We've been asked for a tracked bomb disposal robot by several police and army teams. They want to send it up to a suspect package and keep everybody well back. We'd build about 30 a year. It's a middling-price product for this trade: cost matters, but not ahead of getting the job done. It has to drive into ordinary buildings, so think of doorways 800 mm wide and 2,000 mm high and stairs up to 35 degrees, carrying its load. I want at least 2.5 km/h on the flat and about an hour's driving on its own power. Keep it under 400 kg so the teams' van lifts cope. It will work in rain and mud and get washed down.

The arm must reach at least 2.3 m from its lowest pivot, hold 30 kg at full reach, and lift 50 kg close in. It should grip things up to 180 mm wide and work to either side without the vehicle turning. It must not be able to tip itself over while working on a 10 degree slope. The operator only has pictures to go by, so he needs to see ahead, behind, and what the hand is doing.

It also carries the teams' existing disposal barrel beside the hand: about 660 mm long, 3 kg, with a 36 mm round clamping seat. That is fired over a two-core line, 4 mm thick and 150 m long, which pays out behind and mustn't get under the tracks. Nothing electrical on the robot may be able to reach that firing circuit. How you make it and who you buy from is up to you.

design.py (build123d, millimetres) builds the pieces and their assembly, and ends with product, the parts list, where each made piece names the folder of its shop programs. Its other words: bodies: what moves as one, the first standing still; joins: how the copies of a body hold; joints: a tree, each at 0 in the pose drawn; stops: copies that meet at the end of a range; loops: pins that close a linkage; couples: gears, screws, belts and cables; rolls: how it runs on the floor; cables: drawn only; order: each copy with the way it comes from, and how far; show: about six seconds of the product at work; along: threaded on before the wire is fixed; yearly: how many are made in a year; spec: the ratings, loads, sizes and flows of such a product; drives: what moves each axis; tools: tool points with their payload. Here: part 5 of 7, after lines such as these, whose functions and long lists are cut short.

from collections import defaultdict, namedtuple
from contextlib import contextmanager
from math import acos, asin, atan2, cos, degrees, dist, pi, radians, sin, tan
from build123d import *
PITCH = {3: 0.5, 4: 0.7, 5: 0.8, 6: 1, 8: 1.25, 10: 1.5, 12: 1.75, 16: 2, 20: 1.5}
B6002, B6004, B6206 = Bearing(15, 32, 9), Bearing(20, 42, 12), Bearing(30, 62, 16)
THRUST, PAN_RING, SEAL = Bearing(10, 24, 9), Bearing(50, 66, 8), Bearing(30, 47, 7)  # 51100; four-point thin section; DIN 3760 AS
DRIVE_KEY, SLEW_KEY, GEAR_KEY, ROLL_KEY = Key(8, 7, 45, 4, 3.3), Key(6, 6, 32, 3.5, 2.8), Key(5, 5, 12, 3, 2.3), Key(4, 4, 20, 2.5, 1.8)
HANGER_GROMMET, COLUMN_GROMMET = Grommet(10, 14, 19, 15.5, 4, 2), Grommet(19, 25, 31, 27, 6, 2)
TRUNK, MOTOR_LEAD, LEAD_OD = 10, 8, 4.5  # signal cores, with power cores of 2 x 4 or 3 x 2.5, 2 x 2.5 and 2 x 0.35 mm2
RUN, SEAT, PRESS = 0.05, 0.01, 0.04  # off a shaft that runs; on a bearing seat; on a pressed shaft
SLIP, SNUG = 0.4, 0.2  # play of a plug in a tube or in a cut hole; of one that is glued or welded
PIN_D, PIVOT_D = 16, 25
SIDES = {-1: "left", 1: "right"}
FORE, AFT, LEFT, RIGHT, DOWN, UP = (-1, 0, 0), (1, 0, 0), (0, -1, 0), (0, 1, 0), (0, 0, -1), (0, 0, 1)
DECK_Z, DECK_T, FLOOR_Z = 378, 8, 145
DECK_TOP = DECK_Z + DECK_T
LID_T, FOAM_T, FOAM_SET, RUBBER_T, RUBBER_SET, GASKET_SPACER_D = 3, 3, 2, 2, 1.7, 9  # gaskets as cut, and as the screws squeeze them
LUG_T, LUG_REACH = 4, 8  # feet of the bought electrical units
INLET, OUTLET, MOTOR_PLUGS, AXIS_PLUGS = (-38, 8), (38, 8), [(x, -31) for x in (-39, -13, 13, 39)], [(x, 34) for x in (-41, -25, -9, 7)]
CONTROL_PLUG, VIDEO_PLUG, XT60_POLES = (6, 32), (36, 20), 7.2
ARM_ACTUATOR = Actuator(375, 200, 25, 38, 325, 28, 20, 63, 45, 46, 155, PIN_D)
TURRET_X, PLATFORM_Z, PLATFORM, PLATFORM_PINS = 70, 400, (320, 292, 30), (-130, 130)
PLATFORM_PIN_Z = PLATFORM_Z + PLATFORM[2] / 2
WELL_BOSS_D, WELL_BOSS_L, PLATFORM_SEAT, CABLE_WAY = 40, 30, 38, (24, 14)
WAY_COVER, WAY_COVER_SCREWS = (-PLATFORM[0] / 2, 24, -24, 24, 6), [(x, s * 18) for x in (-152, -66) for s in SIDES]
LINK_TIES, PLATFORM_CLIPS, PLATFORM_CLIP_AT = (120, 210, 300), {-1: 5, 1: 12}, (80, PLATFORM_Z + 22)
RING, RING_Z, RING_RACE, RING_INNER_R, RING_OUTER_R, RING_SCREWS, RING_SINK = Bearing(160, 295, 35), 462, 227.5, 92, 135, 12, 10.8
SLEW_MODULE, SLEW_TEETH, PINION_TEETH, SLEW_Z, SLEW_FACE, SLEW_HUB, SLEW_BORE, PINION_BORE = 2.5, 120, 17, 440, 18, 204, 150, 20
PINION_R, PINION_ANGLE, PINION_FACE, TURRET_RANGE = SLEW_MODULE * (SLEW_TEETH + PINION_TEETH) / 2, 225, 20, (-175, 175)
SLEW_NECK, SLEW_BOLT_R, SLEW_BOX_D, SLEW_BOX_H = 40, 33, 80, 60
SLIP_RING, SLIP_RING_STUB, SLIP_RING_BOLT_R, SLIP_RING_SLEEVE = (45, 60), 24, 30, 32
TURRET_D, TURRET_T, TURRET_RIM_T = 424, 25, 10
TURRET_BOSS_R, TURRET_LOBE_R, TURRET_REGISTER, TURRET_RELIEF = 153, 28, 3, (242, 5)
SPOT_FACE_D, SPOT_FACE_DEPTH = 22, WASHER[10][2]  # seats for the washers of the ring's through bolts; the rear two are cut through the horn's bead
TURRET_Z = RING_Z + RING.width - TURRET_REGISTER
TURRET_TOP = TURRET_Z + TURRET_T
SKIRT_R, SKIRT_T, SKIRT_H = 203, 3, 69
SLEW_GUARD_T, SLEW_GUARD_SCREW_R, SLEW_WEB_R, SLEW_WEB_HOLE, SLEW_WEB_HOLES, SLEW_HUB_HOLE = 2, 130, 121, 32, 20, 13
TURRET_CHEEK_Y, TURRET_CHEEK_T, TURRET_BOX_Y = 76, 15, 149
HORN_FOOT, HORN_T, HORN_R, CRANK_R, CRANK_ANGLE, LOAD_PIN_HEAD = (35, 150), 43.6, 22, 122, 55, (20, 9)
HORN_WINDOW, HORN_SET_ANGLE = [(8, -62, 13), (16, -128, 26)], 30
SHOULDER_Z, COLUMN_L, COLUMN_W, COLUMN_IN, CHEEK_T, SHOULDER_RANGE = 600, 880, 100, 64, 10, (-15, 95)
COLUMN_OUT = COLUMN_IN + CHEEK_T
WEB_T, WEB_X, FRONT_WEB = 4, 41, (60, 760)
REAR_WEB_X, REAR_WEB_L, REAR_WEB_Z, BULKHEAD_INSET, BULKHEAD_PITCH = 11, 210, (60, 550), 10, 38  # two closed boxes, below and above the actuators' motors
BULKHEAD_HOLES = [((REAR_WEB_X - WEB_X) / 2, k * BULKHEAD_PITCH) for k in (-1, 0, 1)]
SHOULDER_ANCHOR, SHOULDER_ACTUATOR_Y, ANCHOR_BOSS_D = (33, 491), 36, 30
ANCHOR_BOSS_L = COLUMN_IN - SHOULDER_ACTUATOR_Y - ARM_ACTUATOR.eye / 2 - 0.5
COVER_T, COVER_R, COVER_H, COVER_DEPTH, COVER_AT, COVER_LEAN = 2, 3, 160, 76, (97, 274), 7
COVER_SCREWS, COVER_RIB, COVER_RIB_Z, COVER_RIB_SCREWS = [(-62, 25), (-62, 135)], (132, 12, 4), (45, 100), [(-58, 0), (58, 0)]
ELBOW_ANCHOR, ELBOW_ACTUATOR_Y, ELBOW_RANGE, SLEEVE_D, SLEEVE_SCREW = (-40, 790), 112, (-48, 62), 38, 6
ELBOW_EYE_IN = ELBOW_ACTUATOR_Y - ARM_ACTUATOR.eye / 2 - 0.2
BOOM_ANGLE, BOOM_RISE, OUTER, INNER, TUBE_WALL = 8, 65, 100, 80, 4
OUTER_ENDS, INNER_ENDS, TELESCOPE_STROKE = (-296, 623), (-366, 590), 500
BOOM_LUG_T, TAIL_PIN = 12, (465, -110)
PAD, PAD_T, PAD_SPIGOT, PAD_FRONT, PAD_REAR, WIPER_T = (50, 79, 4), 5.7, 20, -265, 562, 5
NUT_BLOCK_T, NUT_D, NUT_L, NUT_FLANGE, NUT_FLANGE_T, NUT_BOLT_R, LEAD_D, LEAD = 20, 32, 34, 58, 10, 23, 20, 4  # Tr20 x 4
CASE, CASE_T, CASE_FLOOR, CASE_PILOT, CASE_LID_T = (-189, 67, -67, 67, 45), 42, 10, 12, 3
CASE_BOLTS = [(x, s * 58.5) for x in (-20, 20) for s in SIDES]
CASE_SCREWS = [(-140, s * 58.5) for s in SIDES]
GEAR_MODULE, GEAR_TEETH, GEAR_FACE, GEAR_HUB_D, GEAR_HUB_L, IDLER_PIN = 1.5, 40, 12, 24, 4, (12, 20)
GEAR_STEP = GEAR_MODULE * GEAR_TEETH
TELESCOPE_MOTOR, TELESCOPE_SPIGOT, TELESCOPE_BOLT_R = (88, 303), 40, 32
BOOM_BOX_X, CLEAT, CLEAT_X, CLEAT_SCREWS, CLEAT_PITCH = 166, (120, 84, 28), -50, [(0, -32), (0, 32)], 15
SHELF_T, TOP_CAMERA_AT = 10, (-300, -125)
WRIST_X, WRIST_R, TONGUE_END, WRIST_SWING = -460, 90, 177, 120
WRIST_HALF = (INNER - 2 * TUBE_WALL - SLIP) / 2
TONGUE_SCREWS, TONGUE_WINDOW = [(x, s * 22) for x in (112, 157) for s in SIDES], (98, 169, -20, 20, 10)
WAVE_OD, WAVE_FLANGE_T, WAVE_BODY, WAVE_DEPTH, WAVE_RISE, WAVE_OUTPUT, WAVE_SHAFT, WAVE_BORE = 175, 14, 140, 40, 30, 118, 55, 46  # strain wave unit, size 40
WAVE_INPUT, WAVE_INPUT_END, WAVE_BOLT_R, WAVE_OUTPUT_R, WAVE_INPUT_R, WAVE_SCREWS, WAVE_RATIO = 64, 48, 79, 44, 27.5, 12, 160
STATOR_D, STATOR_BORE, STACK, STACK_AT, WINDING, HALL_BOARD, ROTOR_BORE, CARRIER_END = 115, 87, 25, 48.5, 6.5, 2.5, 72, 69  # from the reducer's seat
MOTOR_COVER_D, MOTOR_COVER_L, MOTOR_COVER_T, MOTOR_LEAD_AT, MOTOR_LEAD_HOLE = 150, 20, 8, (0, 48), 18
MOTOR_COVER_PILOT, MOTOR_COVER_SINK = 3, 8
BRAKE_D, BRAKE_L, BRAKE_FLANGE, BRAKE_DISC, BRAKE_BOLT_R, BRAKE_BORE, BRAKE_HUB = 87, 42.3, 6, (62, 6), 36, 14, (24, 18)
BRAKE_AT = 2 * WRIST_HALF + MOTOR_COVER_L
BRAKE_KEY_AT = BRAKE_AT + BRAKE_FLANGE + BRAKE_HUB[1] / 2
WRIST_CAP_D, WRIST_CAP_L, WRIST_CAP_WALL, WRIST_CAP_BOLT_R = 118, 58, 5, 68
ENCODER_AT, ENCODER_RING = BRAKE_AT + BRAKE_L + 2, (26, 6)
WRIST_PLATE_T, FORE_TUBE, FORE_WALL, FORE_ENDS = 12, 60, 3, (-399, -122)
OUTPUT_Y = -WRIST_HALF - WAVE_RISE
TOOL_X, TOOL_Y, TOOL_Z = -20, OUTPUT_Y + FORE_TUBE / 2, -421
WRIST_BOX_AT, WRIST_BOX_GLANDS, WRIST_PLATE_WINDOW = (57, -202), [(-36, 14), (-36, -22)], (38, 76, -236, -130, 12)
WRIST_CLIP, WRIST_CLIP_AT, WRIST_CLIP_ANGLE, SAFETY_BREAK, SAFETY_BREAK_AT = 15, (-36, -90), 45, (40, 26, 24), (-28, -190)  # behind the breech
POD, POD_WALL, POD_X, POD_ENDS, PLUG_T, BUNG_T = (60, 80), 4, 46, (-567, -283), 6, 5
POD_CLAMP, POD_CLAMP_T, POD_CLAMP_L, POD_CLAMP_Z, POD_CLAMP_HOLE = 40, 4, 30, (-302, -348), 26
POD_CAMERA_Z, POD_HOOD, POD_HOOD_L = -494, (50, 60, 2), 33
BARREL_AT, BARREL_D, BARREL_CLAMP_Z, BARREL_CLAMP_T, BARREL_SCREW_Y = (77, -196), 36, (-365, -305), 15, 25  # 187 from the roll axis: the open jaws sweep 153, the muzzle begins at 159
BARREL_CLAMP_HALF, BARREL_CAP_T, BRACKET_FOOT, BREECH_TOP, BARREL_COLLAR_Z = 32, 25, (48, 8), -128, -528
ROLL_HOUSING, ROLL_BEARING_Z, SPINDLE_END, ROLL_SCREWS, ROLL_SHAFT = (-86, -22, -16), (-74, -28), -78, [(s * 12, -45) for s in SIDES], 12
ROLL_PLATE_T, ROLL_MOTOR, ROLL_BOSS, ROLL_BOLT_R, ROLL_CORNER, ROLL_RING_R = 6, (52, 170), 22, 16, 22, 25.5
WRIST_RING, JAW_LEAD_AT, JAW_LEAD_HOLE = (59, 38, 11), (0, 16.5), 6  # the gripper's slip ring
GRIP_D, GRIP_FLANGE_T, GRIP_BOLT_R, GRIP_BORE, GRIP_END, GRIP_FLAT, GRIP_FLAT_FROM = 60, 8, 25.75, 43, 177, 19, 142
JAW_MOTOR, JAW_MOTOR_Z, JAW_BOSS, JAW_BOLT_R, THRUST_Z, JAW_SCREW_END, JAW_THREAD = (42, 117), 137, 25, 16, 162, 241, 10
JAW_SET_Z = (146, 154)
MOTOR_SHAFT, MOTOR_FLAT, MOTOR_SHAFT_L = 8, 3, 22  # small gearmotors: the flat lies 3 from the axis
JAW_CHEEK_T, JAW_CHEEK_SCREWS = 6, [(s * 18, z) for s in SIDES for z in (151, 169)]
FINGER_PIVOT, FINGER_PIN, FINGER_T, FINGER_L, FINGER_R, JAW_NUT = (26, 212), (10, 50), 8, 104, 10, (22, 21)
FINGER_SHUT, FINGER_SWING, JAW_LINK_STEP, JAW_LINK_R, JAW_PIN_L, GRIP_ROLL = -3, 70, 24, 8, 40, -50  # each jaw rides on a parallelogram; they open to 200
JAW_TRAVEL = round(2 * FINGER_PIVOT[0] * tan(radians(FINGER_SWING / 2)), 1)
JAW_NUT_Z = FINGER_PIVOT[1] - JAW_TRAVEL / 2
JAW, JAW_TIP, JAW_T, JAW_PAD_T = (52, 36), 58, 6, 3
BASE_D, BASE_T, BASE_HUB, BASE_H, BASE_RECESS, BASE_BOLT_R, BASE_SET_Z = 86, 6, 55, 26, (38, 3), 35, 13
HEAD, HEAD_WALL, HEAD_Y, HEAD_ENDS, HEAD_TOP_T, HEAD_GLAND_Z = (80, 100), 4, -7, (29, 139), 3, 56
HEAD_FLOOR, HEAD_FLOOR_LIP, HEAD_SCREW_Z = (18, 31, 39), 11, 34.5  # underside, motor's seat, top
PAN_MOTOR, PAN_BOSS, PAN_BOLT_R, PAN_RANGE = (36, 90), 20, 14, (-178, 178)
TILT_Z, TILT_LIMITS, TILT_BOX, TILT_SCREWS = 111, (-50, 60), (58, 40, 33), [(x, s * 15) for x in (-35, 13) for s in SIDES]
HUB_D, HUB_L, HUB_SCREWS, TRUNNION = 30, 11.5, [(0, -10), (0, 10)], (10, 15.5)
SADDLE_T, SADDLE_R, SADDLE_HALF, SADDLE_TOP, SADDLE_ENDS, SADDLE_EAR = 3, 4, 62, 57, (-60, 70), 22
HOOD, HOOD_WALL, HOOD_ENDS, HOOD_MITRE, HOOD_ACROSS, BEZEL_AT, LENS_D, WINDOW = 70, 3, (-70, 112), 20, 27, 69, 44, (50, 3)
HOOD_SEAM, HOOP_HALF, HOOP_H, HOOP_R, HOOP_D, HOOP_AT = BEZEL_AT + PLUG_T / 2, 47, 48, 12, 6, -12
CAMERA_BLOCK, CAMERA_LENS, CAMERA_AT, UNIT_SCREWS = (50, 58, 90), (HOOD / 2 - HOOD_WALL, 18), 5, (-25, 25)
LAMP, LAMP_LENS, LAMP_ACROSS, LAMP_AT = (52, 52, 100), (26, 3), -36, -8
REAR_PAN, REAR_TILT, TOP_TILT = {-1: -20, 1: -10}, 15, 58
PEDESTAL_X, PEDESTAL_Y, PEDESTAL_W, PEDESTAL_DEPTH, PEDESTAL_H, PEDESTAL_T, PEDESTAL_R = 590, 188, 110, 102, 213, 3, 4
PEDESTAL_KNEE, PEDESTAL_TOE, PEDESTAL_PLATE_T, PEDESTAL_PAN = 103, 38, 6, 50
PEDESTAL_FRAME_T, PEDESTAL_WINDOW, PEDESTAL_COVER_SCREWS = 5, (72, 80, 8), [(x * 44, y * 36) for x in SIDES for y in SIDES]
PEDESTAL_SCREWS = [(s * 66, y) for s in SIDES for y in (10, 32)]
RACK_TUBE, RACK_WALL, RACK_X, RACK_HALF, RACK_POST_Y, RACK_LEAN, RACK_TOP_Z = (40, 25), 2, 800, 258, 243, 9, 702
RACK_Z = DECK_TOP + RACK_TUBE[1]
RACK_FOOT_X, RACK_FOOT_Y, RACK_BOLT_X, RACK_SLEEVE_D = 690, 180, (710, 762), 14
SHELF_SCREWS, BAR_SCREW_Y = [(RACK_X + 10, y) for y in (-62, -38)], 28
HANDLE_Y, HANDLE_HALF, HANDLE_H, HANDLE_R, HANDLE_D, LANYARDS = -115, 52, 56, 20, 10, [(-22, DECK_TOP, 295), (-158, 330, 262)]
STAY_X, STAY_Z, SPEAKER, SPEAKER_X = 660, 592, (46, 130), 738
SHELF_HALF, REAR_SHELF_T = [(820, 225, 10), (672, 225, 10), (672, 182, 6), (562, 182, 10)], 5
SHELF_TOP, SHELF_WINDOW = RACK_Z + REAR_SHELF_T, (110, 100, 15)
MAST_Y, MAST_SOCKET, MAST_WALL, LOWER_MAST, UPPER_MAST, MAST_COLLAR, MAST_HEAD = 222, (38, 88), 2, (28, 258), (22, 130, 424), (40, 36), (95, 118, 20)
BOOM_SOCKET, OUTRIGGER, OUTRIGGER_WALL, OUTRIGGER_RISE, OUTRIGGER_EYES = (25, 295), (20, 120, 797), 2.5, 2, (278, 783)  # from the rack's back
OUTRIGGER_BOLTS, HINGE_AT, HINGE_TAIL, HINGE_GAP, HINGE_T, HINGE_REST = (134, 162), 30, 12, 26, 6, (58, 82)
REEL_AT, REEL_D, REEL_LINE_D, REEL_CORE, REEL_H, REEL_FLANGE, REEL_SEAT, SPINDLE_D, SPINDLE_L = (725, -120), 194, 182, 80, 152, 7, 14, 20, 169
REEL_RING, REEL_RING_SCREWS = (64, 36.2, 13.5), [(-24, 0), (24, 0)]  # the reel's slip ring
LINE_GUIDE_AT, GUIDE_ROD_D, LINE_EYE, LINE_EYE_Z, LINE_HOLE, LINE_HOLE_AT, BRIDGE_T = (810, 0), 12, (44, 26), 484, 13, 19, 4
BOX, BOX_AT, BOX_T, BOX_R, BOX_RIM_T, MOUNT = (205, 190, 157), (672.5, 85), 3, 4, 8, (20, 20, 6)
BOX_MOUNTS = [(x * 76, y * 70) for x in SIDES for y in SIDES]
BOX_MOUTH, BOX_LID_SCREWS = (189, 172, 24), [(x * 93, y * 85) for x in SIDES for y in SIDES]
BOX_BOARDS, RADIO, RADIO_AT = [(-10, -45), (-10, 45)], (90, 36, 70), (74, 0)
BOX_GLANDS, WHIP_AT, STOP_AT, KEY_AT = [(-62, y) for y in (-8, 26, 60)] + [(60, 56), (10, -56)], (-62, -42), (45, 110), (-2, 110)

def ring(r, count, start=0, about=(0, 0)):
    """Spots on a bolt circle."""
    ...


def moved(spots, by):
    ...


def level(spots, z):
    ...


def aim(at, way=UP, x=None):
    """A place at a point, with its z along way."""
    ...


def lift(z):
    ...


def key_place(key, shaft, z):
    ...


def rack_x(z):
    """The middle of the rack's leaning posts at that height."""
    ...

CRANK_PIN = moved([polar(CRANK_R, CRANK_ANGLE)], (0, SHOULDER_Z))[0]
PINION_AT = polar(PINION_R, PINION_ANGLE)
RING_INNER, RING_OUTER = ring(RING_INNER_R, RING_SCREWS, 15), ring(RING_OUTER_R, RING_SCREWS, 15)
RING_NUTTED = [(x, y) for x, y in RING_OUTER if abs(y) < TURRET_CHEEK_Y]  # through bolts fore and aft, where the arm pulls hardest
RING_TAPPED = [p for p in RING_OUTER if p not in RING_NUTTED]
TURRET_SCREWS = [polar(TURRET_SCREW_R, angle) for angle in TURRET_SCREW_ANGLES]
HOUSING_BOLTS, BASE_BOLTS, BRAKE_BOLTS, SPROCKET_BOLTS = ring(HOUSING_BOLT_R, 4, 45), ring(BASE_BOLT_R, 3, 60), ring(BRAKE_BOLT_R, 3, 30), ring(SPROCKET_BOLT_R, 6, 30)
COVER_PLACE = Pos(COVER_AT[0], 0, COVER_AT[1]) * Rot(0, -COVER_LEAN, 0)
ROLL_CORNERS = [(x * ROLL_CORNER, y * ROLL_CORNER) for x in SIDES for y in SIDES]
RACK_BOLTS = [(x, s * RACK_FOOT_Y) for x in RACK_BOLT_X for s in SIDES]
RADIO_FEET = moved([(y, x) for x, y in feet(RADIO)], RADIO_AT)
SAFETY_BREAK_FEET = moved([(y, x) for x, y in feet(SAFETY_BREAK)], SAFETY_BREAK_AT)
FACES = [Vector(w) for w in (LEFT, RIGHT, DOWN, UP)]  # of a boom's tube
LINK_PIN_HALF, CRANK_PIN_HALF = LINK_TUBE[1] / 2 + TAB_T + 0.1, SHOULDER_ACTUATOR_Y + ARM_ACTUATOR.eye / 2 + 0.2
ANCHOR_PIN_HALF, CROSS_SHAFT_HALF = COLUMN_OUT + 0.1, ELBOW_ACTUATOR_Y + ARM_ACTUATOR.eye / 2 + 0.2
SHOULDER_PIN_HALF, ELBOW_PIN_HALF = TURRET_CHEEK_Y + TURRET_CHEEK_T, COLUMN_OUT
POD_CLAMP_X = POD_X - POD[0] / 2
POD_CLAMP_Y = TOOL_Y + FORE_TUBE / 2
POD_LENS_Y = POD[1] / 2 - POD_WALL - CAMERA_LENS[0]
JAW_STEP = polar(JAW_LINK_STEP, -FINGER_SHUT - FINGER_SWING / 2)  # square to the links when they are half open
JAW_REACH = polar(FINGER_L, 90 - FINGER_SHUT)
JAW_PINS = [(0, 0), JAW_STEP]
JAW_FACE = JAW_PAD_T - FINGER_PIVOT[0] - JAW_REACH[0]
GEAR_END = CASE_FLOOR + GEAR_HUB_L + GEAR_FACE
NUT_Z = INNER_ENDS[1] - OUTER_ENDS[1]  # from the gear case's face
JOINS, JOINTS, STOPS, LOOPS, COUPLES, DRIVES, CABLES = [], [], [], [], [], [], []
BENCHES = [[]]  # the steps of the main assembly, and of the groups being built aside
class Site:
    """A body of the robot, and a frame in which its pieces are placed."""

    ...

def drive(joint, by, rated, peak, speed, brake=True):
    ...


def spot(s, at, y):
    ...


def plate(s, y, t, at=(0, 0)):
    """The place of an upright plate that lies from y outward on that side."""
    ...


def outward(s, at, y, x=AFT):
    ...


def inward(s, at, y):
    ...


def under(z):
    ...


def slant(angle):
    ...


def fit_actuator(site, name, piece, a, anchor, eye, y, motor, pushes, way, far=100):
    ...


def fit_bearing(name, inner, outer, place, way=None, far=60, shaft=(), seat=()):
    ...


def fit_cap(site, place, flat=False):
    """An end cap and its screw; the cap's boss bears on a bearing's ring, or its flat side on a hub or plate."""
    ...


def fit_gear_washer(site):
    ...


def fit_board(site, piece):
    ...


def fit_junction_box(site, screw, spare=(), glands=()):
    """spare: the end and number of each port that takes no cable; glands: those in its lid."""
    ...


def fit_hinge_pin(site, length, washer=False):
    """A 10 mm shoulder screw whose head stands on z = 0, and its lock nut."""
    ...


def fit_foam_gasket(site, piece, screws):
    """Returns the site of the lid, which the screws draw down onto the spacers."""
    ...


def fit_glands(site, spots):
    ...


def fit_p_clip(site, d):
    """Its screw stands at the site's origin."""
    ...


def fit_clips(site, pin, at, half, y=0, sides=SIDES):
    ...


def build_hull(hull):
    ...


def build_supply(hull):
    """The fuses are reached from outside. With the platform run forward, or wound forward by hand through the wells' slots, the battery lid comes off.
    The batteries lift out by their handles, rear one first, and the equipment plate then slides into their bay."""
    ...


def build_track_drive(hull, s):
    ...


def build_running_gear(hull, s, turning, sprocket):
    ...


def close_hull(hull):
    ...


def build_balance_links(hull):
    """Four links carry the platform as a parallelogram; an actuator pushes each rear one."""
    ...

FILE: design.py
def build_turret(platform):
    turret = platform.joint("turret", "hinge", "turret", lift(RING_Z), UP, TURRET_RANGE).at(lift(-RING_Z))
    mesh = Pos(*PINION_AT) * Rot(0, 0, PINION_ANGLE)
    turning = turret.joint("slew pinion", "hinge", "slew pinion", mesh * lift(SLEW_Z)).at(lift(-SLEW_Z))
    top = PLATFORM_Z + PLATFORM[2]
    with platform.group("turret"):
        deck = turret.put("Turret deck", lift(TURRET_Z))
        turret.put("Turret skirt", lift(TURRET_TOP - TURRET_RIM_T - SKIRT_H), DOWN, weld=deck)
        turret.put("Turret horn", plate(1, -HORN_T / 2, HORN_T, CRANK_PIN), UP, weld=deck)
        for s in SIDES:
            turret.put("Turret cheek", plate(s, TURRET_CHEEK_Y, TURRET_CHEEK_T, (0, SHOULDER_Z)), UP, weld=deck)
        turret.put("Slewing outer ring", lift(RING_Z), DOWN), platform.also("Slewing inner ring", lift(RING_Z))
        turret.screws("Cap", 10, 45, level(RING_TAPPED, RING_Z + RING_SINK), DOWN)
        turret.screws("Cap", 10, 60, level(RING_NUTTED, RING_Z + RING_SINK), DOWN)
        turret.each("Washer M10", level(RING_NUTTED, TURRET_TOP - SPOT_FACE_DEPTH), far=20)
        turret.each("Lock nut M10", level(RING_NUTTED, TURRET_TOP), far=20)
        gear = platform.put("Slew gear", lift(SLEW_Z), DOWN)
        drive("turret", (turret.put("Slew gearmotor", Pos(*PINION_AT, TURRET_TOP), far=100), turning.also("Slew shaft", under(TURRET_TOP))), 415, 550, 15)  # 380 N m start the load uphill on 10 degrees
        turret.screws("Cap", 6, 70, level(ring(SLEW_BOLT_R, 4, 0, PINION_AT), TURRET_TOP + SLEW_BOX_H))
        pinion = turning.put("Slew pinion", lift(SLEW_Z), DOWN)
        fit_gear_washer(turning.at(under(SLEW_Z)))
        COUPLES.append({"follows": "slew pinion", "drive": "turret", "ratio": SLEW_TEETH / PINION_TEETH, "between": [pinion, gear]})
        with platform.group("platform", DOWN, 120):
            platform.put("Platform", lift(PLATFORM_Z))
            platform.put("Slew guard", lift(top))
            platform.screws("Button", 4, 8, level(ring(SLEW_GUARD_SCREW_R, 4), top + SLEW_GUARD_T))
            _, rotor = platform.put("Slip ring stator", lift(top)), turret.also("Slip ring rotor", lift(top + 10.2))
            platform.screws("Button", 4, 12, level(ring(SLIP_RING_BOLT_R, 3, 60), top + LUG_T))
        platform.screws("Cap", 10, 70, level(RING_INNER, PLATFORM_Z + RING_SINK), DOWN)
        platform.put("Cable way cover", lift(PLATFORM_Z - COVER_T), DOWN)
        platform.screws("Button", 4, 8, level(WAY_COVER_SCREWS, PLATFORM_Z - COVER_T), DOWN)
        for s, d in PLATFORM_CLIPS.items():
            fit_p_clip(platform.at(aim((-PLATFORM[0] / 2, s * PLATFORM_CLIP_AT[0], PLATFORM_CLIP_AT[1]), FORE, UP)), d)
        turret.screws("Button", 6, 8, level(TURRET_SCREWS, TURRET_TOP))
        turret.put("Slip ring sleeve", lift(TURRET_Z + TURRET_RELIEF[1]), far=30, glue=[deck, rotor])
    for s in SIDES:
        for x in PLATFORM_PINS:
            platform.put("Shoulder screw 20x80", outward(s, (x, PLATFORM_PIN_Z), PLATFORM[1] / 2 - PLATFORM_SEAT), far=105)
    return turret


def fit_pivot(site, piece, at, half):
    site.put(piece, outward(-1, at, 0), far=2 * half + 10)
    for s in SIDES:
        fit_cap(site, outward(s, at, half), flat=True)


def build_column(turret):
    column = turret.joint("shoulder", "hinge", "column", lift(SHOULDER_Z), LEFT, SHOULDER_RANGE)
    crank = CRANK_PIN[0], CRANK_PIN[1] - SHOULDER_Z
    with column.group("column", far=320):
        web = column.put("Front web", aim((-WEB_X, 0, FRONT_WEB[0]), FORE, LEFT))
        cheeks = [column.put("Column cheek", plate(s, COLUMN_IN, CHEEK_T), (0, s, 0), weld=web) for s in SIDES]
        for z, piece, t in zip(REAR_WEB_Z, ("Cable bulkhead", "Upper bulkhead"), (COLUMN_GROMMET.panel, WEB_T)):
            ends = under(z + BULKHEAD_INSET), lift(z + REAR_WEB_L - BULKHEAD_INSET)
            walls = [column.put(piece, end * lift(-t), AFT, 100, weld=[web, *cheeks]) for end in ends]
            column.put("Rear web", aim((REAR_WEB_X, 0, z), AFT), weld=cheeks + walls)
            if piece == "Cable bulkhead":
                grommets = [(end * Pos(*hole), wall) for end, wall in zip(ends, walls) for hole in BULKHEAD_HOLES]
        for s, cheek in zip(SIDES, cheeks):
            column.put("Anchor boss", inward(s, SHOULDER_ANCHOR, COLUMN_IN), AFT, weld=cheek)
            column.put("Column sleeve", outward(s, ELBOW_ANCHOR, COLUMN_OUT, DOWN), weld=cheek)
            column.put("Pivot bush", outward(s, (0, 0), COLUMN_OUT), press=cheek)
        for place, wall in grommets:
            column.put("Column grommet", place, far=20, snap=wall)
        units = [fit_actuator(column, SIDES[s] + " shoulder actuator", "Boom actuator", ARM_ACTUATOR, SHOULDER_ANCHOR, crank, s * SHOULDER_ACTUATOR_Y, FORE, "turret", AFT, 140) for s in SIDES]
        fit_clips(column, column.put("Anchor pin", outward(-1, SHOULDER_ANCHOR, 0), far=170), SHOULDER_ANCHOR, ANCHOR_PIN_HALF)
        grub, = moved([SHOULDER_ANCHOR], ((PIN_D - RUN) / 2 + 6, 0))
        column.each("Set screw M6x6", [spot(s, grub, COLUMN_IN - ANCHOR_BOSS_L + SLEEVE_SCREW) for s in SIDES], AFT, 10)
    # Full reach with 30 kg asks 1585 N m, and 70 to speed up. Leaning back, the lever shrinks to 44 and the load to 580 N m.
    drive("shoulder", units[0], 1690, 2100, 6)  # 2 x 10 kN on a lever of 85; one actuator is named for the pair
    fit_pivot(turret, "Shoulder pin", (0, SHOULDER_Z), SHOULDER_PIN_HALF)
    fit_clips(turret, turret.put("Load pin", outward(1, CRANK_PIN, 0), far=160), CRANK_PIN, CRANK_PIN_HALF, sides=[-1])
    turret.put("Set screw M6x16", aim(spot(0, CRANK_PIN, 0), slant(HORN_SET_ANGLE)) * lift((PIN_D - RUN) / 2 + 16), far=20)
    cover = column.at(COVER_PLACE)
    with cover.group("column cover", AFT, 100):
        cover.put("Column cover")
        for rib in (cover.at(aim((-COVER_T / 2, 0, z), AFT)) for z in COVER_RIB_Z):
            rib.put("Cover rib", lift(-COVER_RIB[2]), DOWN, 90)
            rib.screws("Button", 4, 6, level(COVER_RIB_SCREWS, COVER_T))
    for s in SIDES:
        cover.screws("Button", 5, 10, [spot(s, p, COLUMN_OUT + COVER_T) for p in COVER_SCREWS], (0, s, 0))
    return column


def build_telescope_drive(boom, slide):
    place = aim((OUTER_ENDS[1], 0, 0), AFT)
    case, tail = boom.at(place), slide.at(place)
    screw, idler, motor = (case.joint(name, "hinge", name, Pos(-k * GEAR_STEP, 0)) for k, name in enumerate(("lead screw", "idler gear", "telescope motor")))
    nut, spindle = tail.put("Lead nut", lift(NUT_Z), far=600), screw.also("Lead screw")
    tail.screws("Cap", 5, 20, level(ring(NUT_BOLT_R, 4, 45), NUT_Z + NUT_FLANGE_T))
    with case.group("gear case"):
        housing = case.put("Gear case")
        fit_bearing("Bearing 6002", screw, case, lift(-CASE_PILOT), DOWN, seat=housing)
        screw.put("Bearing spacer", lift(B6002.width - CASE_PILOT))
        fit_bearing("Bearing 6002", screw, case, lift(CASE_FLOOR - B6002.width), UP, seat=housing)
        drive("telescope", (case.put("Telescope gearmotor", Pos(-2 * GEAR_STEP, 0), DOWN), motor.also("Telescope shaft")), 1500, 2500, 40)
        case.screws("Button", 6, 20, level(ring(TELESCOPE_BOLT_R, 4, 45, (-2 * GEAR_STEP, 0)), CASE_FLOOR))
    screw.put("Gear key", key_place(GEAR_KEY, B6002.bore, (CASE_FLOOR + GEAR_END) / 2), far=10)
    gears = [site.put("Telescope gear", lift(CASE_FLOOR)) for site in (screw, motor)]
    middle = idler.put("Idler gear", lift(CASE_FLOOR + SLIP / 2) * Rot(0, 0, 180 / GEAR_TEETH))
    case.put("Shoulder screw 12x20", Pos(-GEAR_STEP, 0, CASE_FLOOR))
    for site in (screw, motor):
        fit_gear_washer(site.at(lift(GEAR_END)))
    case.put("Gear case cover", lift(CASE_T))
    case.screws("Button", 6, 55, level(CASE_BOLTS, CASE_T + CASE_LID_T))
    case.screws("Button", 6, 12, level(CASE_SCREWS, CASE_T + CASE_LID_T))
    COUPLES.extend([{"follows": "lead screw", "drive": "telescope", "ratio": 360 / LEAD, "between": [spindle, nut], "unit": True},
                    {"follows": "idler gear", "drive": "lead screw", "ratio": -1, "between": [middle, gears[0]]},
                    {"follows": "telescope motor", "drive": "idler gear", "ratio": -1, "between": [gears[1], middle]}])


def build_boom(column):
    boom = column.joint("elbow", "hinge", "boom", lift(COLUMN_L), RIGHT, ELBOW_RANGE).at(Rot(0, BOOM_ANGLE, 0) * lift(BOOM_RISE))
    slide = boom.joint("telescope", "slide", "inner boom", axis=FORE, span=(0, TELESCOPE_STROKE))
    with boom.group("boom"):
        tube = boom.put("Outer tube")
        boom.put("Boom flange", aim((OUTER_ENDS[1] - CASE_FLOOR, 0, 0), AFT), weld=tube)
        boom.put("Camera shelf", Pos(*TOP_CAMERA_AT, -SHELF_T), LEFT, weld=tube)
        for s in SIDES:
            lug = boom.put("Elbow lug", plate(s, OUTER / 2, BOOM_LUG_T, (0, -BOOM_RISE)), (0, s, 0), weld=tube)
            tail = boom.put("Tail lug", plate(s, OUTER / 2, BOOM_LUG_T, TAIL_PIN), (0, s, 0), weld=tube)
            boom.put("Tail sleeve", outward(s, TAIL_PIN, OUTER / 2 + BOOM_LUG_T, DOWN), weld=tail)
            boom.put("Pivot bush", outward(s, (0, -BOOM_RISE), OUTER / 2 + BOOM_LUG_T), press=lug)
        for way in FACES:
            boom.put("Slide pad", aim(Vector(PAD_FRONT, 0, 0) + way * (OUTER / 2 - TUBE_WALL), -way), [way * -10, (-100, 0, 0)], press=tube)
        with slide.group("inner boom", AFT, 1050):
            inner = slide.put("Inner tube")
            slide.put("Nut block", aim((INNER_ENDS[1] - NUT_BLOCK_T, 0, 0), AFT), weld=inner)
            for way in FACES:
                slide.put("Slide pad", aim(Vector(PAD_REAR, 0, 0) + way * INNER / 2, way), press=inner)
        boom.put("Boom wiper", aim((OUTER_ENDS[0] + WIPER_T, 0, 0), FORE), far=100, glue=tube)
        build_telescope_drive(boom, slide)
    fit_pivot(column, "Elbow pin", (0, COLUMN_L), ELBOW_PIN_HALF)
    shafts = [(site, site.put("Cross shaft", outward(-1, at, 0), far=270), at) for site, at in ((column, ELBOW_ANCHOR), (boom, TAIL_PIN))]
    eye = tuple(Vector(boom.point(spot(0, TAIL_PIN, 0))) - Vector(column.point()))[::2]
    units = [fit_actuator(column, SIDES[s] + " elbow actuator", "Boom actuator", ARM_ACTUATOR, ELBOW_ANCHOR, eye, s * ELBOW_ACTUATOR_Y, UP, "boom", (0, s, 0)) for s in SIDES]
    drive("elbow", units[0], 860, 1070, 8)  # 2 x 10 kN on a lever of 43 or more, against 805 N m; one actuator is named for the pair
    for site, shaft, (x, z) in shafts:
        site.each("Set screw M6x6", [(x, s * (ELBOW_EYE_IN - SLEEVE_SCREW), z - (PIVOT_D - RUN) / 2 - 6) for s in SIDES], DOWN, 10)
        fit_clips(site, shaft, (x, z), CROSS_SHAFT_HALF)
    boom.put("Cable cleat", Pos(CLEAT_X, 0, OUTER / 2))
    boom.screws("Button", 4, 12, level(moved(CLEAT_SCREWS, (CLEAT_X, 0)), OUTER / 2 + 7))
    return boom, slide, fit_junction_box(boom.at(outward(-1, (BOOM_BOX_X, 0), OUTER / 2)), 10, [(1, 0), (-1, 0)])


def build_wrist(slide):
    seat = slide.at(aim((WRIST_X, -WRIST_HALF, 0), RIGHT))
    hanging = 90 + BOOM_ANGLE  # the forward section has its whole swing once the telescope is 300 out
    fore = slide.joint("wrist", "hinge", "forward section", Pos(WRIST_X, 0) * Rot(0, -BOOM_ANGLE, 0), RIGHT, (hanging - WRIST_SWING, hanging + WRIST_SWING), after={"telescope": 300})
    rotor, output = seat.joint("wrist rotor", "hinge", "wrist rotor"), seat.at(body=fore.body)
    seat.put("Wrist body", way=FORE, far=120)
    for s in SIDES:
        slide.screws("Button", 6, 16, level(moved(TONGUE_SCREWS, (WRIST_X, 0)), s * INNER / 2), (0, 0, s))
    seat.put("Reducer housing", way=DOWN)
    flange, generator = output.also("Reducer output", Rot(0, 0, -BOOM_ANGLE)), rotor.also("Reducer input")
    COUPLES.append({"follows": "wrist rotor", "drive": "wrist", "ratio": -WAVE_RATIO, "between": [generator, flange], "unit": True})
    seat.screws("Cap", 6, 25, level(ring(WAVE_BOLT_R, WAVE_SCREWS), -WAVE_FLANGE_T), DOWN)
    shaft = rotor.put("Rotor shaft")
    rotor.screws("Cap", 4, 25, level(ring(WAVE_INPUT_R, 6), CARRIER_END))
    drive("wrist", (seat.put("Wrist stator", lift(STACK_AT), far=90, glue="Wrist body-1"), rotor.also("Wrist rotor", lift(STACK_AT), glue=shaft)), 294, 647, 15)  # 30 kg held level ask 277 N m
    cover = seat.put("Motor cover", lift(2 * WRIST_HALF), far=80)
    seat.screws("Cap", 5, 25, level(ring(WRIST_CAP_BOLT_R, 4), BRAKE_AT - MOTOR_COVER_SINK))
    seat.put("Motor lead sleeve", Pos(*MOTOR_LEAD_AT, BRAKE_AT - MOTOR_COVER_T), glue=cover)
    rotor.put("Gear key", key_place(GEAR_KEY, BRAKE_BORE, BRAKE_KEY_AT))
    brake, _ = seat.put("Brake body", lift(BRAKE_AT)), rotor.also("Brake disc", lift(BRAKE_AT + BRAKE_FLANGE))
    seat.screws("Cap", 4, 50, level(BRAKE_BOLTS, BRAKE_AT + BRAKE_L))
    seat.put("Encoder reader", lift(BRAKE_AT + BRAKE_L), glue=brake), rotor.also("Encoder ring", lift(ENCODER_AT), glue=shaft)
    seat.put("Wrist cap", lift(BRAKE_AT))
    seat.screws("Cap", 5, 16, level(ring(WRIST_CAP_BOLT_R, 4, 45), BRAKE_AT + WRIST_CAP_WALL))
    seat.put("Cable gland", Pos(*MOTOR_LEAD_AT, BRAKE_AT + WRIST_CAP_L))
    return fore, seat


def build_jaw(root, side, nut):
    """The finger and three plain links keep the jaw parallel. It presses with 1035 N or more, which holds 620 N on wet pads, at a friction of 0.3."""
    span, inside, lever = (0, FINGER_SWING), JAW_NUT[1] / 2 + 0.2, (-FINGER_PIVOT[0], -JAW_TRAVEL / 2, 0)
    finger = root.joint(side + " finger", "hinge", side + " finger", axis=DOWN, span=span)
    finger.loop(nut.body, (*lever[:2], inside + FINGER_T / 2), UP, type="slot", along=finger.way(Vector(lever).normalized()))
    jaw = finger.joint(side + " jaw", "hinge", side + " jaw", Pos(*JAW_REACH), UP, span)
    finger.put("Finger", lift(inside))
    with jaw.group(side + " jaw", RIGHT, 100):
        jaw.put("Jaw pad", aim((JAW_FACE, JAW_TIP - JAW[0] / 2, 0), FORE), glue=jaw.put("Jaw"))
    for pin in JAW_PINS:
        root.put("Finger spacer", Pos(*pin, -JAW_NUT[1] / 2), DOWN)
    for k, (pin, s) in enumerate(((JAW_PINS[0], -1), (JAW_STEP, -1), (JAW_STEP, 1)), 1):
        link = root.joint(f"{side} jaw link {k}", "hinge", f"{side} jaw link {k}", Pos(*pin, s * (inside + FINGER_T / 2)), DOWN, span)
        link.loop(jaw.body, (*JAW_REACH, 0), UP)
        link.put("Jaw link", lift(-FINGER_T / 2), (0, 0, s))
    for pin in JAW_PINS:
        fit_hinge_pin(jaw.at(Pos(*pin, GRIP_FLAT)), JAW_PIN_L, washer=True)


def build_gripper(hand):
    screw = hand.joint("jaw screw", "hinge", "jaw screw", lift(JAW_MOTOR_Z)).at(lift(-JAW_MOTOR_Z))
    nut = hand.joint("grip", "slide", "jaw nut", lift(JAW_NUT_Z), UP, (0, JAW_TRAVEL))
    hand.put("Gripper body")
    with hand.group("jaw drive", DOWN, 240):
        drive("grip", (hand.put("Jaw gearmotor", lift(JAW_MOTOR_Z)), screw.also("Jaw shaft", lift(JAW_MOTOR_Z))), 7500, 8500, 2)
        spindle = screw.put("Jaw screw")
        screw.each("Set screw M6x6", [(MOTOR_FLAT + 6, 0, z) for z in JAW_SET_Z], AFT)
        screw.put("Thrust shaft washer", lift(THRUST_Z), far=80), hand.also("Thrust housing washer", lift(THRUST_Z + THRUST.width - 2.75))
    hand.screws("Cap", 4, 45, level(ring(JAW_BOLT_R, 4, 45), GRIP_END))
    COUPLES.append({"follows": "jaw screw", "drive": "grip", "ratio": -360 / PITCH[JAW_THREAD], "between": [spindle, nut.put("Jaw nut", aim((0, 0, 0), RIGHT, UP), UP)]})
    halves = [hand.at(Rot(0, 0, turn)) for turn in (0, 180)]
    roots = [half.at(outward(-1, FINGER_PIVOT, 0)) for half in halves]
    for root, side in zip(roots, ("right", "left")):
        build_jaw(root, side, nut)
    for half in halves:
        half.put("Jaw cheek", outward(-1, (0, 0), GRIP_FLAT))
        half.screws("Button", 5, 16, [spot(-1, p, GRIP_FLAT + JAW_CHEEK_T) for p in JAW_CHEEK_SCREWS], LEFT)
    for root in roots:
        for pin in JAW_PINS:
            fit_hinge_pin(root.at(Pos(*pin, GRIP_FLAT + JAW_CHEEK_T)), FINGER_PIN[1])
    spindle = hand.put("Roll spindle", way=DOWN)
    hand.put("Jaw lead sleeve", Pos(*JAW_LEAD_AT), DOWN, 100, glue=spindle)
    hand.screws("Cap", 4, 16, level(ring(GRIP_BOLT_R, 6), 0), DOWN)
    return spindle


def build_hand(fore):
    tool = fore.at(aim((TOOL_X, TOOL_Y, TOOL_Z), DOWN, RIGHT))
    hand = tool.joint("wrist roll", "hinge", "gripper", Rot(0, 0, GRIP_ROLL))
    top, _, end = ROLL_HOUSING
    with tool.group("hand", far=280):
        housing = tool.put("Roll housing")
        rings = [fit_bearing("Bearing 6004", hand, tool, lift(z), way, seat=housing)[0] for z, way in zip(ROLL_BEARING_Z, (DOWN, UP))]
        tool.put("Wrist ring stator", lift(end))
        rotor = hand.also("Wrist ring rotor", lift(end + 0.5))
        tool.screws("Cap", 3, 12, level(ring(ROLL_RING_R, 2, 45), end + WRIST_RING[2] - 5))
        with hand.group("gripper", far=100):
            spindle = build_gripper(hand)
        JOINS.extend([[rotor, spindle, "glue"]] + [[inner, spindle, "press"] for inner in rings])
        hand.put("Circlip 20", under(ROLL_BEARING_Z[0]), snap=spindle)
        with tool.group("roll drive", DOWN, 60):
            tool.put("Roll motor plate", lift(top - ROLL_PLATE_T))
            drive("wrist roll", (tool.put("Roll gearmotor", lift(top - ROLL_PLATE_T), DOWN), hand.also("Roll shaft", lift(top - ROLL_PLATE_T))), 30, 45, 30)
            tool.screws("Button", 5, 12, level(ring(ROLL_BOLT_R, 4), top))
        tool.screws("Cap", 4, 16, level(ROLL_CORNERS, top - ROLL_PLATE_T), DOWN)
    for s in SIDES:
        tool.screws("Button", 5, 12, [(s * FORE_TUBE / 2, y, z) for y, z in ROLL_SCREWS], (s, 0, 0))
    return hand


def build_forward_section(fore):
    tool = fore.at(Pos(*BARREL_AT) * Rot(0, 0, 90))
    with fore.group("forward section", LEFT):
        back = fore.put("Wrist plate", outward(-1, (0, 0), -OUTPUT_Y))
        tube = fore.put("Forward tube", Pos(TOOL_X, TOOL_Y), RIGHT, weld=back)
        brackets = [tool.put("Barrel bracket", lift(z), FORE, weld=tube) for z in BARREL_CLAMP_Z]
        clamps = [fore.at(Pos(POD_CLAMP_X, POD_CLAMP_Y, z) * Rot(0, 0, 90)) for z in POD_CLAMP_Z]
        for clamp in clamps:
            clamp.put("Pod clamp", way=AFT, weld=tube)
    fore.screws("Cap", 6, 20, [spot(1, p, OUTPUT_Y - WRIST_PLATE_T) for p in ring(WAVE_OUTPUT_R, WAVE_SCREWS)], LEFT)
    fore.put("Tube bung", Pos(TOOL_X, TOOL_Y, FORE_ENDS[1] - BUNG_T), [(0, 0, 10), (-80, 0, 0)], press=tube)
    box = fit_junction_box(fore.at(outward(1, WRIST_BOX_AT, OUTPUT_Y, UP)), 12, [(-1, 0), (-1, 2), (1, 1), (1, 2)], WRIST_BOX_GLANDS)
    face = WRIST_PLATE_T - OUTPUT_Y
    fit_p_clip(fore.at(outward(-1, WRIST_CLIP_AT, face, slant(180 + WRIST_CLIP_ANGLE))), WRIST_CLIP)
    fore.put("Safety break", outward(-1, SAFETY_BREAK_AT, face, UP))
    fore.screws("Button", 5, 12, [spot(-1, p, face + LUG_T) for p in SAFETY_BREAK_FEET], LEFT)
    pod = fore.at(Pos(POD_X, 0))
    with pod.group("camera pod", DOWN, 60):
        shell = pod.put("Camera pod")
        front = pod.put("Pod bezel", lift(POD_ENDS[0]), DOWN, glue=shell)
        pod.put("Camera window", Pos(0, POD_LENS_Y, POD_ENDS[0] + PLUG_T), far=300, glue=front)
        pod.put("Camera block", aim((0, POD[1] / 2 - POD_WALL, POD_CAMERA_Z), DOWN), UP, 330)
        pod.screws("Button", 4, 12, [(0, POD[1] / 2, POD_CAMERA_Z + z) for z in UNIT_SCREWS], RIGHT)
        pod.put("Pod bung", lift(POD_ENDS[1] - BUNG_T), press=shell)
    pod.put("Pod hood", aim((0, POD_LENS_Y, POD_ENDS[0]), DOWN), glue=front)
    for clamp in clamps:
        clamp.screws("Button", 4, 8, [(POD_CLAMP_HOLE, POD_CLAMP_T, 0)], RIGHT)
    hand = build_hand(fore)
    barrel = tool.put("Disposal tool", way=FORE, clamp=brackets)
    tool.also("Tool breech"), tool.also("Tool muzzle")
    for z in BARREL_CLAMP_Z:
        tool.put("Barrel cap", lift(z) * Rot(0, 0, 180), FORE, clamp=barrel)
        tool.screws("Cap", 5, 35, [(-BARREL_CAP_T, s * BARREL_SCREW_Y, z + BARREL_CLAMP_T / 2) for s in SIDES], FORE)
    return hand, box


def build_camera(site, name, pan, tilt, guard=False):
    """A pan-and-tilt head with a camera and a lamp; it looks along the site's x."""
    head = site.joint(name + " pan", "hinge", name + " head", lift(BASE_H) * Rot(0, 0, pan), UP, [limit - pan for limit in PAN_RANGE]).at(lift(-BASE_H))
    shell = head.at(Pos(0, HEAD_Y))
    cradle = shell.joint(name + " tilt", "hinge", name, lift(TILT_Z) * Rot(0, tilt, 0) * aim((0, 0, 0), AFT), AFT, [limit - tilt for limit in TILT_LIMITS])
    hood, wall = cradle.at(Pos(HOOD_ACROSS, SADDLE_TOP + HOOD / 2)), HEAD[1] / 2
    base = site.put("Pan base")
    site.screws("Button", 5, 12, level(BASE_BOLTS, BASE_T))
    with site.group(name, far=60):
        body = shell.put("Head body")
        shell.put("Head top", lift(HEAD_ENDS[1]), weld=body)
        motor = shell.put("Tilt gearmotor", aim((0, HEAD_WALL - wall, TILT_Z), LEFT, UP), [(0, 20, 0), (0, 0, -120)])
        drive(name + " tilt", (motor, cradle.also("Tilt shaft", aim((HEAD_WALL - wall, 0, 0), FORE, UP))), 3, 5, 30)
        shell.screws("Button", 4, 10, [(x, -wall, TILT_Z + z) for z, x in TILT_SCREWS], LEFT)
        with head.group(name + " pan drive", DOWN, 110):
            fit_bearing("Pan bearing", site, head, lift(HEAD_FLOOR[0]), DOWN, shaft=base, seat=head.put("Head floor"))
            drive(name + " pan", (head.put("Pan gearmotor", under(HEAD_FLOOR[1]), UP), site.also("Pan shaft", under(HEAD_FLOOR[1]))), 3, 5, 30, brake=False)
            head.screws("Cap", 3, 10, level(ring(PAN_BOLT_R, 4, 45), BASE_H + 1), DOWN)
        for s in SIDES:
            shell.screws("Button", 4, 10, [(s * HEAD[0] / 2, 0, HEAD_SCREW_Z)], (s, 0, 0))
        shell.put("Cable gland", aim((-HEAD[0] / 2, 15, HEAD_GLAND_Z), FORE))
        cradle.put("Tilt hub", aim((HUB_L - SADDLE_HALF, 0, 0), FORE, UP))
        cradle.put("Set screw M5x10", Pos(HUB_L / 2 - SADDLE_HALF, 0, MOTOR_FLAT + 10))
        with cradle.group(name + " cradle", RIGHT, 120):
            hood_tube = hood.put("Camera hood")
            if guard:
                hood.put("Camera guard", aim((0, HOOD / 2, HOOP_AT), RIGHT), weld=hood_tube)
            front = hood.put("Camera bezel", lift(BEZEL_AT), glue=hood_tube)
            hood.put("Camera shade", glue=[front, hood_tube])
            hood.put("Camera window", lift(BEZEL_AT + PLUG_T), glue=front)
            hood.put("Camera block", Pos(0, HOOD_WALL - HOOD / 2, CAMERA_AT), DOWN, 170)
            hood.put("Camera back", lift(HOOD_ENDS[0]), DOWN, glue=hood_tube)
            hood.put("Cable gland", under(HOOD_ENDS[0]))
            cradle.put("Camera saddle", way=LEFT)
            cradle.put("Lamp", Pos(LAMP_ACROSS, SADDLE_TOP, LAMP_AT), RIGHT)
            cradle.also("Lamp lens", Pos(LAMP_ACROSS, SADDLE_TOP + LAMP_LENS[0], LAMP_AT + LAMP[2] / 2 + LAMP_LENS[1]))
            cradle.screws("Button", 4, 12, [(x, SADDLE_TOP - SADDLE_T, at + z) for x, at in ((HOOD_ACROSS, CAMERA_AT), (LAMP_ACROSS, LAMP_AT)) for z in UNIT_SCREWS], LEFT)
        cradle.screws("Button", 4, 12, [(-SADDLE_HALF - SADDLE_T, y, z) for z, y in HUB_SCREWS], FORE)
        shell.put("Tilt trunnion", outward(1, (0, TILT_Z), wall))
        shell.screws("Button", 4, 20, [(0, wall + TRUNNION[1], TILT_Z)], RIGHT)
    site.put("Set screw M6x16", aim((MOTOR_FLAT + 16, 0, BASE_SET_Z), AFT), far=45)
    return site, shell, hood


def build_pedestal(hull, s):
    foot = hull.at(Pos(PEDESTAL_X, s * PEDESTAL_Y, DECK_TOP) * Rot(0, 0, 90 - 90 * s))
    post = foot.at(lift(PEDESTAL_PLATE_T))
    knee, lean = post.at(aim((0, PEDESTAL_DEPTH, PEDESTAL_KNEE), RIGHT)), degrees(atan2(PEDESTAL_DEPTH - PEDESTAL_TOE, PEDESTAL_KNEE))
    faces = [knee.at(Pos(0, -PEDESTAL_W / 2)), knee.at(Rot(-lean, 0, 0) * Pos(0, PEDESTAL_W / 2))]
    with foot.group(SIDES[s] + " pedestal"):
        sole = foot.put("Pedestal foot")
        channel = post.put("Pedestal", weld=sole)
        post.put("Pedestal top", lift(PEDESTAL_H), weld=channel)
        for face in faces:
            face.put("Pedestal face", lift(-PEDESTAL_FRAME_T), far=8, weld=channel)
        for face in faces:
            face.put("Pedestal cover", far=5)
            face.screws("Button", 5, 10, level(PEDESTAL_COVER_SCREWS, COVER_T))
    foot.screws("Button", 6, 12, level(PEDESTAL_SCREWS, PEDESTAL_PLATE_T))
    return hull.at(Pos(PEDESTAL_X, s * (PEDESTAL_Y + PEDESTAL_PAN), DECK_TOP + PEDESTAL_H + 2 * PEDESTAL_PLATE_T))

def build_rack(hull):
    low, middle, high = (DECK_TOP + RACK_Z) / 2, (RACK_Z + RACK_TOP_Z) / 2, RACK_TOP_Z + RACK_TUBE[1] / 2
    stay = hull.at(aim((STAY_X, RACK_POST_Y, STAY_Z), AFT))
    # The outrigger lies on its rest by its weight. At the foot of a stair it swings up, as far as the rack's top bar.
    root = RACK_X + RACK_TUBE[0] / 2, low
    pin = root[0] + HINGE_AT, low
    corner = Vector(rack_x(RACK_TOP_Z) + RACK_TUBE[0] / 2 - RACK_WALL, RACK_TOP_Z + RACK_WALL) - Vector(pin)
    swing = round(degrees(atan2(corner.Y, corner.X) - asin((OUTRIGGER[0] / 2 + RACK_WALL) / corner.length)) - OUTRIGGER_RISE, 2)
    boom = hull.joint("outrigger", "hinge", "outrigger", aim(spot(0, pin, 0), slant(OUTRIGGER_RISE), RIGHT), FORE, (0, swing)).at(lift(-HINGE_AT))
    mast = hull.at(Pos(rack_x(RACK_TOP_Z), MAST_Y, RACK_TOP_Z + RACK_TUBE[1]))
    with hull.group("rack", AFT, 250):
        bar = hull.put("Rack bar", aim((RACK_X, 0, low), RIGHT))
        posts = [hull.put("Rack post", Pos(rack_x(middle), s * RACK_POST_Y, middle) * Rot(0, RACK_LEAN, 0), weld=bar) for s in SIDES]
        rail = hull.put("Rack bar", aim((rack_x(RACK_TOP_Z), 0, high), LEFT), UP, weld=posts)
        soles = [hull.put("Rack foot", aim((RACK_FOOT_X, s * RACK_FOOT_Y, low), AFT), FORE, weld=bar) for s in SIDES]
        for x, y in RACK_BOLTS:
            hull.put("Rack sleeve", Pos(x, y, DECK_TOP), weld=soles[y > 0])
        arm = stay.put("Rack stay", way=DOWN, weld=posts[1])
        hull.put("Rack handle", aim((RACK_X, HANDLE_Y, DECK_TOP), DOWN), weld=bar)
        cheeks = [hull.put("Hinge cheek", plate(s, HINGE_GAP / 2, HINGE_T, root), AFT, weld=bar) for s in SIDES]
        rest = boom.at(body=hull.body).put("Hinge rest", aim((0, -BOOM_SOCKET[0] / 2, sum(HINGE_REST) / 2), LEFT), weld=cheeks)
        mast.put("Mast socket", weld=rail)
        stay.put("Tube plug", aim((0, 0, 0), DOWN, RIGHT), press=arm)
        for s, sole in zip(SIDES, soles):
            hull.put("Tube plug", aim((RACK_FOOT_X, s * RACK_FOOT_Y, low), FORE), press=sole)
            hull.put("Tube plug", outward(s, (RACK_X, low), RACK_HALF), press=bar)
            hull.put("Tube plug", outward(s, (rack_x(RACK_TOP_Z), high), RACK_HALF), press=rail)
    with hull.group("rear shelf", [(0, 0, 30), (280, 0, 0)]):
        hull.put("Rear shelf", lift(RACK_Z))
        hull.each("Rubber mount", level(moved(BOX_MOUNTS, BOX_AT), SHELF_TOP))
        hull.screws("Button", 6, 10, level(moved(BOX_MOUNTS, BOX_AT), RACK_Z), DOWN)
        hull.put("Reel spindle", Pos(*REEL_AT, SHELF_TOP))
        hull.screws("Button", 8, 16, [(*REEL_AT, RACK_Z)], DOWN)
        hull.put("Guide rod", Pos(*LINE_GUIDE_AT, SHELF_TOP))
    hull.screws("Button", 8, 50, level(RACK_BOLTS, DECK_Z), DOWN)
    hull.each("Lock nut M8", level(RACK_BOLTS, SHELF_TOP), far=20)
    hull.each("Tapping screw 4.8x13", level(SHELF_SCREWS, SHELF_TOP), far=15)
    hull.each("Tapping screw 4.8x13", [(x + RACK_TUBE[0] / 2, s * BAR_SCREW_Y, z) for x, s, z in ((RACK_X, 1, low), (rack_x(RACK_TOP_Z), -1, high))], AFT, 15)
    stay.put("Loudspeaker", Pos(0, RACK_TUBE[0] / 2, SPEAKER_X - STAY_X), RIGHT, 20)
    stay.screws("Button", 4, 10, [(0, RACK_TUBE[0] / 2 - RACK_WALL, SPEAKER_X - STAY_X + z) for z in UNIT_SCREWS], LEFT)
    socket = boom.put("Outrigger socket", way=RIGHT)
    fit_hinge_pin(hull.at(outward(-1, pin, HINGE_GAP / 2 + HINGE_T)), JAW_PIN_L, washer=True)
    pole = boom.put("Outrigger", far=200)
    STOPS.extend({"joint": "outrigger", "at": at, "between": pair} for at, pair in ((0, [socket, rest]), (swing, [pole, rail])))
    boom.screws("Button", 6, 35, [(-BOOM_SOCKET[0] / 2, 0, z) for z in OUTRIGGER_BOLTS], FORE)
    boom.each("Lock nut M6", [(BOOM_SOCKET[0] / 2, 0, z) for z in OUTRIGGER_BOLTS], AFT)
    boom.put("Outrigger plug", lift(OUTRIGGER[2]), press=pole)
    for z, d in zip(OUTRIGGER_EYES, (BOOM_SOCKET[0], OUTRIGGER[0])):
        boom.put("Eye bolt", aim((0, d / 2, z), RIGHT, UP))
        boom.put("Lock nut M6", aim((0, -d / 2, z), LEFT))
    lower = mast.put("Lower mast", far=100)
    mast.put("Set screw M5x6", aim((LOWER_MAST[0] / 2 + 6, 0, MAST_SOCKET[1] - 15), AFT))
    collar = mast.at(lift(LOWER_MAST[1]) * Rot(0, 0, -40))
    collar.put("Mast collar", glue=lower)
    upper = mast.put("Upper mast", lift(UPPER_MAST[1]), far=160)
    collar.put("Clamp knob", aim((UPPER_MAST[0] / 2 + 16, 0, MAST_COLLAR[1] / 4), AFT))
    mast.put("Mast head", lift(UPPER_MAST[2]), glue=upper)
    return boom, mast


def build_reel(hull):
    spindle, guide = hull.at(Pos(*REEL_AT, SHELF_TOP)), hull.at(Pos(*LINE_GUIDE_AT, LINE_EYE_Z) * Rot(0, 0, 180))
    reel = spindle.joint("reel", "hinge", "reel", lift(REEL_SEAT), holds_by=["Drag washer-1", "Reel-1"])
    drum, _ = reel.put("Reel", far=170), spindle.also("Reel slip ring")
    spindle.screws("Button", 4, 12, level(REEL_RING_SCREWS, -REAR_SHELF_T), DOWN)
    BENCHES[-1].append({"put": [reel.place("Reel line", lift(REEL_FLANGE), linked=drum)], "in_place": "wound"})
    spindle.put("Drag washer", lift(REEL_SEAT + REEL_H))
    guide.put("Line eye", lift(-LINE_EYE[1] / 2), far=120)
    guide.put("Set screw M6x6", aim((GUIDE_ROD_D / 2 + 6, 0, 0), AFT), far=10)
    spindle.put("Guide bridge", lift(SPINDLE_L))
    hull.screws("Button", 6, 16, level([REEL_AT, LINE_GUIDE_AT], SHELF_TOP + SPINDLE_L + BRIDGE_T))


def build_electronics_box(hull):
    box = hull.at(Pos(*BOX_AT, SHELF_TOP + MOUNT[1]))
    floor, inside = box.at(lift(BOX_T)), BOX[1] / 2 - BOX_T
    with box.group("electronics box"):
        shell = box.put("Box shell", aim((0, 0, 0), LEFT))
        sides = [box.put(f"Box {SIDES[s]} side", plate(s, inside, BOX_T), (0, s, 0), weld=shell) for s in SIDES]
        box.put("Box rim", lift(BOX[2]), weld=[shell, *sides])
        floor.put("Radio", Pos(*RADIO_AT) * Rot(0, 0, 90), far=180)
        floor.screws("Button", 5, 16, level(RADIO_FEET, LUG_T))
        box.each("Lock nut M5", level(RADIO_FEET, 0), DOWN)
    floor.screws("Button", 6, 8, level(BOX_MOUNTS, 0))
    for at, piece in zip(BOX_BOARDS, ("Controller board", "Joint driver board")):
        fit_board(floor.at(Pos(*at)), piece)
    for at, head, contacts in ((STOP_AT, "Stop button", "Stop contacts"), (KEY_AT, "Key switch", "Key contacts")):
        box.put(head, outward(1, at, BOX[1] / 2), far=120)
        box.put(contacts, outward(1, at, inside), LEFT, 20)
    lid = fit_foam_gasket(box.at(lift(BOX[2] + BOX_RIM_T)), "Box gasket", BOX_LID_SCREWS)
    with lid.group("box lid", far=30):
        lid.put("Box lid")
        fit_glands(lid, BOX_GLANDS)
        lid.put("Whip aerial", Pos(*WHIP_AT, LID_T))
        lid.put("Gland nut", aim((*WHIP_AT, 0), DOWN))
    lid.screws("Button", 5, 12, level(BOX_LID_SCREWS, LID_T))
    return box


HULL = Site("hull")
build_hull(HULL)
build_supply(HULL)
CARRIAGE = build_balance_links(HULL)
DRIVE_ENDS = {s: build_track_drive(HULL, s) for s in SIDES}
close_hull(HULL)
TURRET = build_turret(CARRIAGE)
for flank in SIDES:
    build_running_gear(HULL, flank, *DRIVE_ENDS[flank])
PEDESTALS = {s: build_pedestal(HULL, s) for s in SIDES}
LINE_BOOM, MAST = build_rack(HULL)
build_reel(HULL)
REAR_BOX = build_electronics_box(HULL)
REAR_CAMERAS = {s: build_camera(PEDESTALS[s], SIDES[s] + " camera", REAR_PAN[s], REAR_TILT, guard=True) for s in SIDES}
COLUMN = build_column(TURRET)
TURRET_BOX = fit_junction_box(TURRET.at(Pos(0, TURRET_BOX_Y, TURRET_TOP) * Rot(0, 0, 180)), 12)
BOOM, INNER_BOOM, BOOM_BOX = build_boom(COLUMN)
FOREARM, WRIST = build_wrist(INNER_BOOM)
HAND, WRIST_BOX = build_forward_section(FOREARM)
TOP_CAMERA = build_camera(BOOM.at(Pos(*TOP_CAMERA_AT)), "top camera", 0, TOP_TILT)


# ---- Cables
INLET_POLES = moved([(s * XT60_POLES / 2, 0) for s in SIDES], INLET)  # minus, plus
PAIR = LEAD_OD / 2 + 0.1  # two leads share a gland
FREE = Site(None)
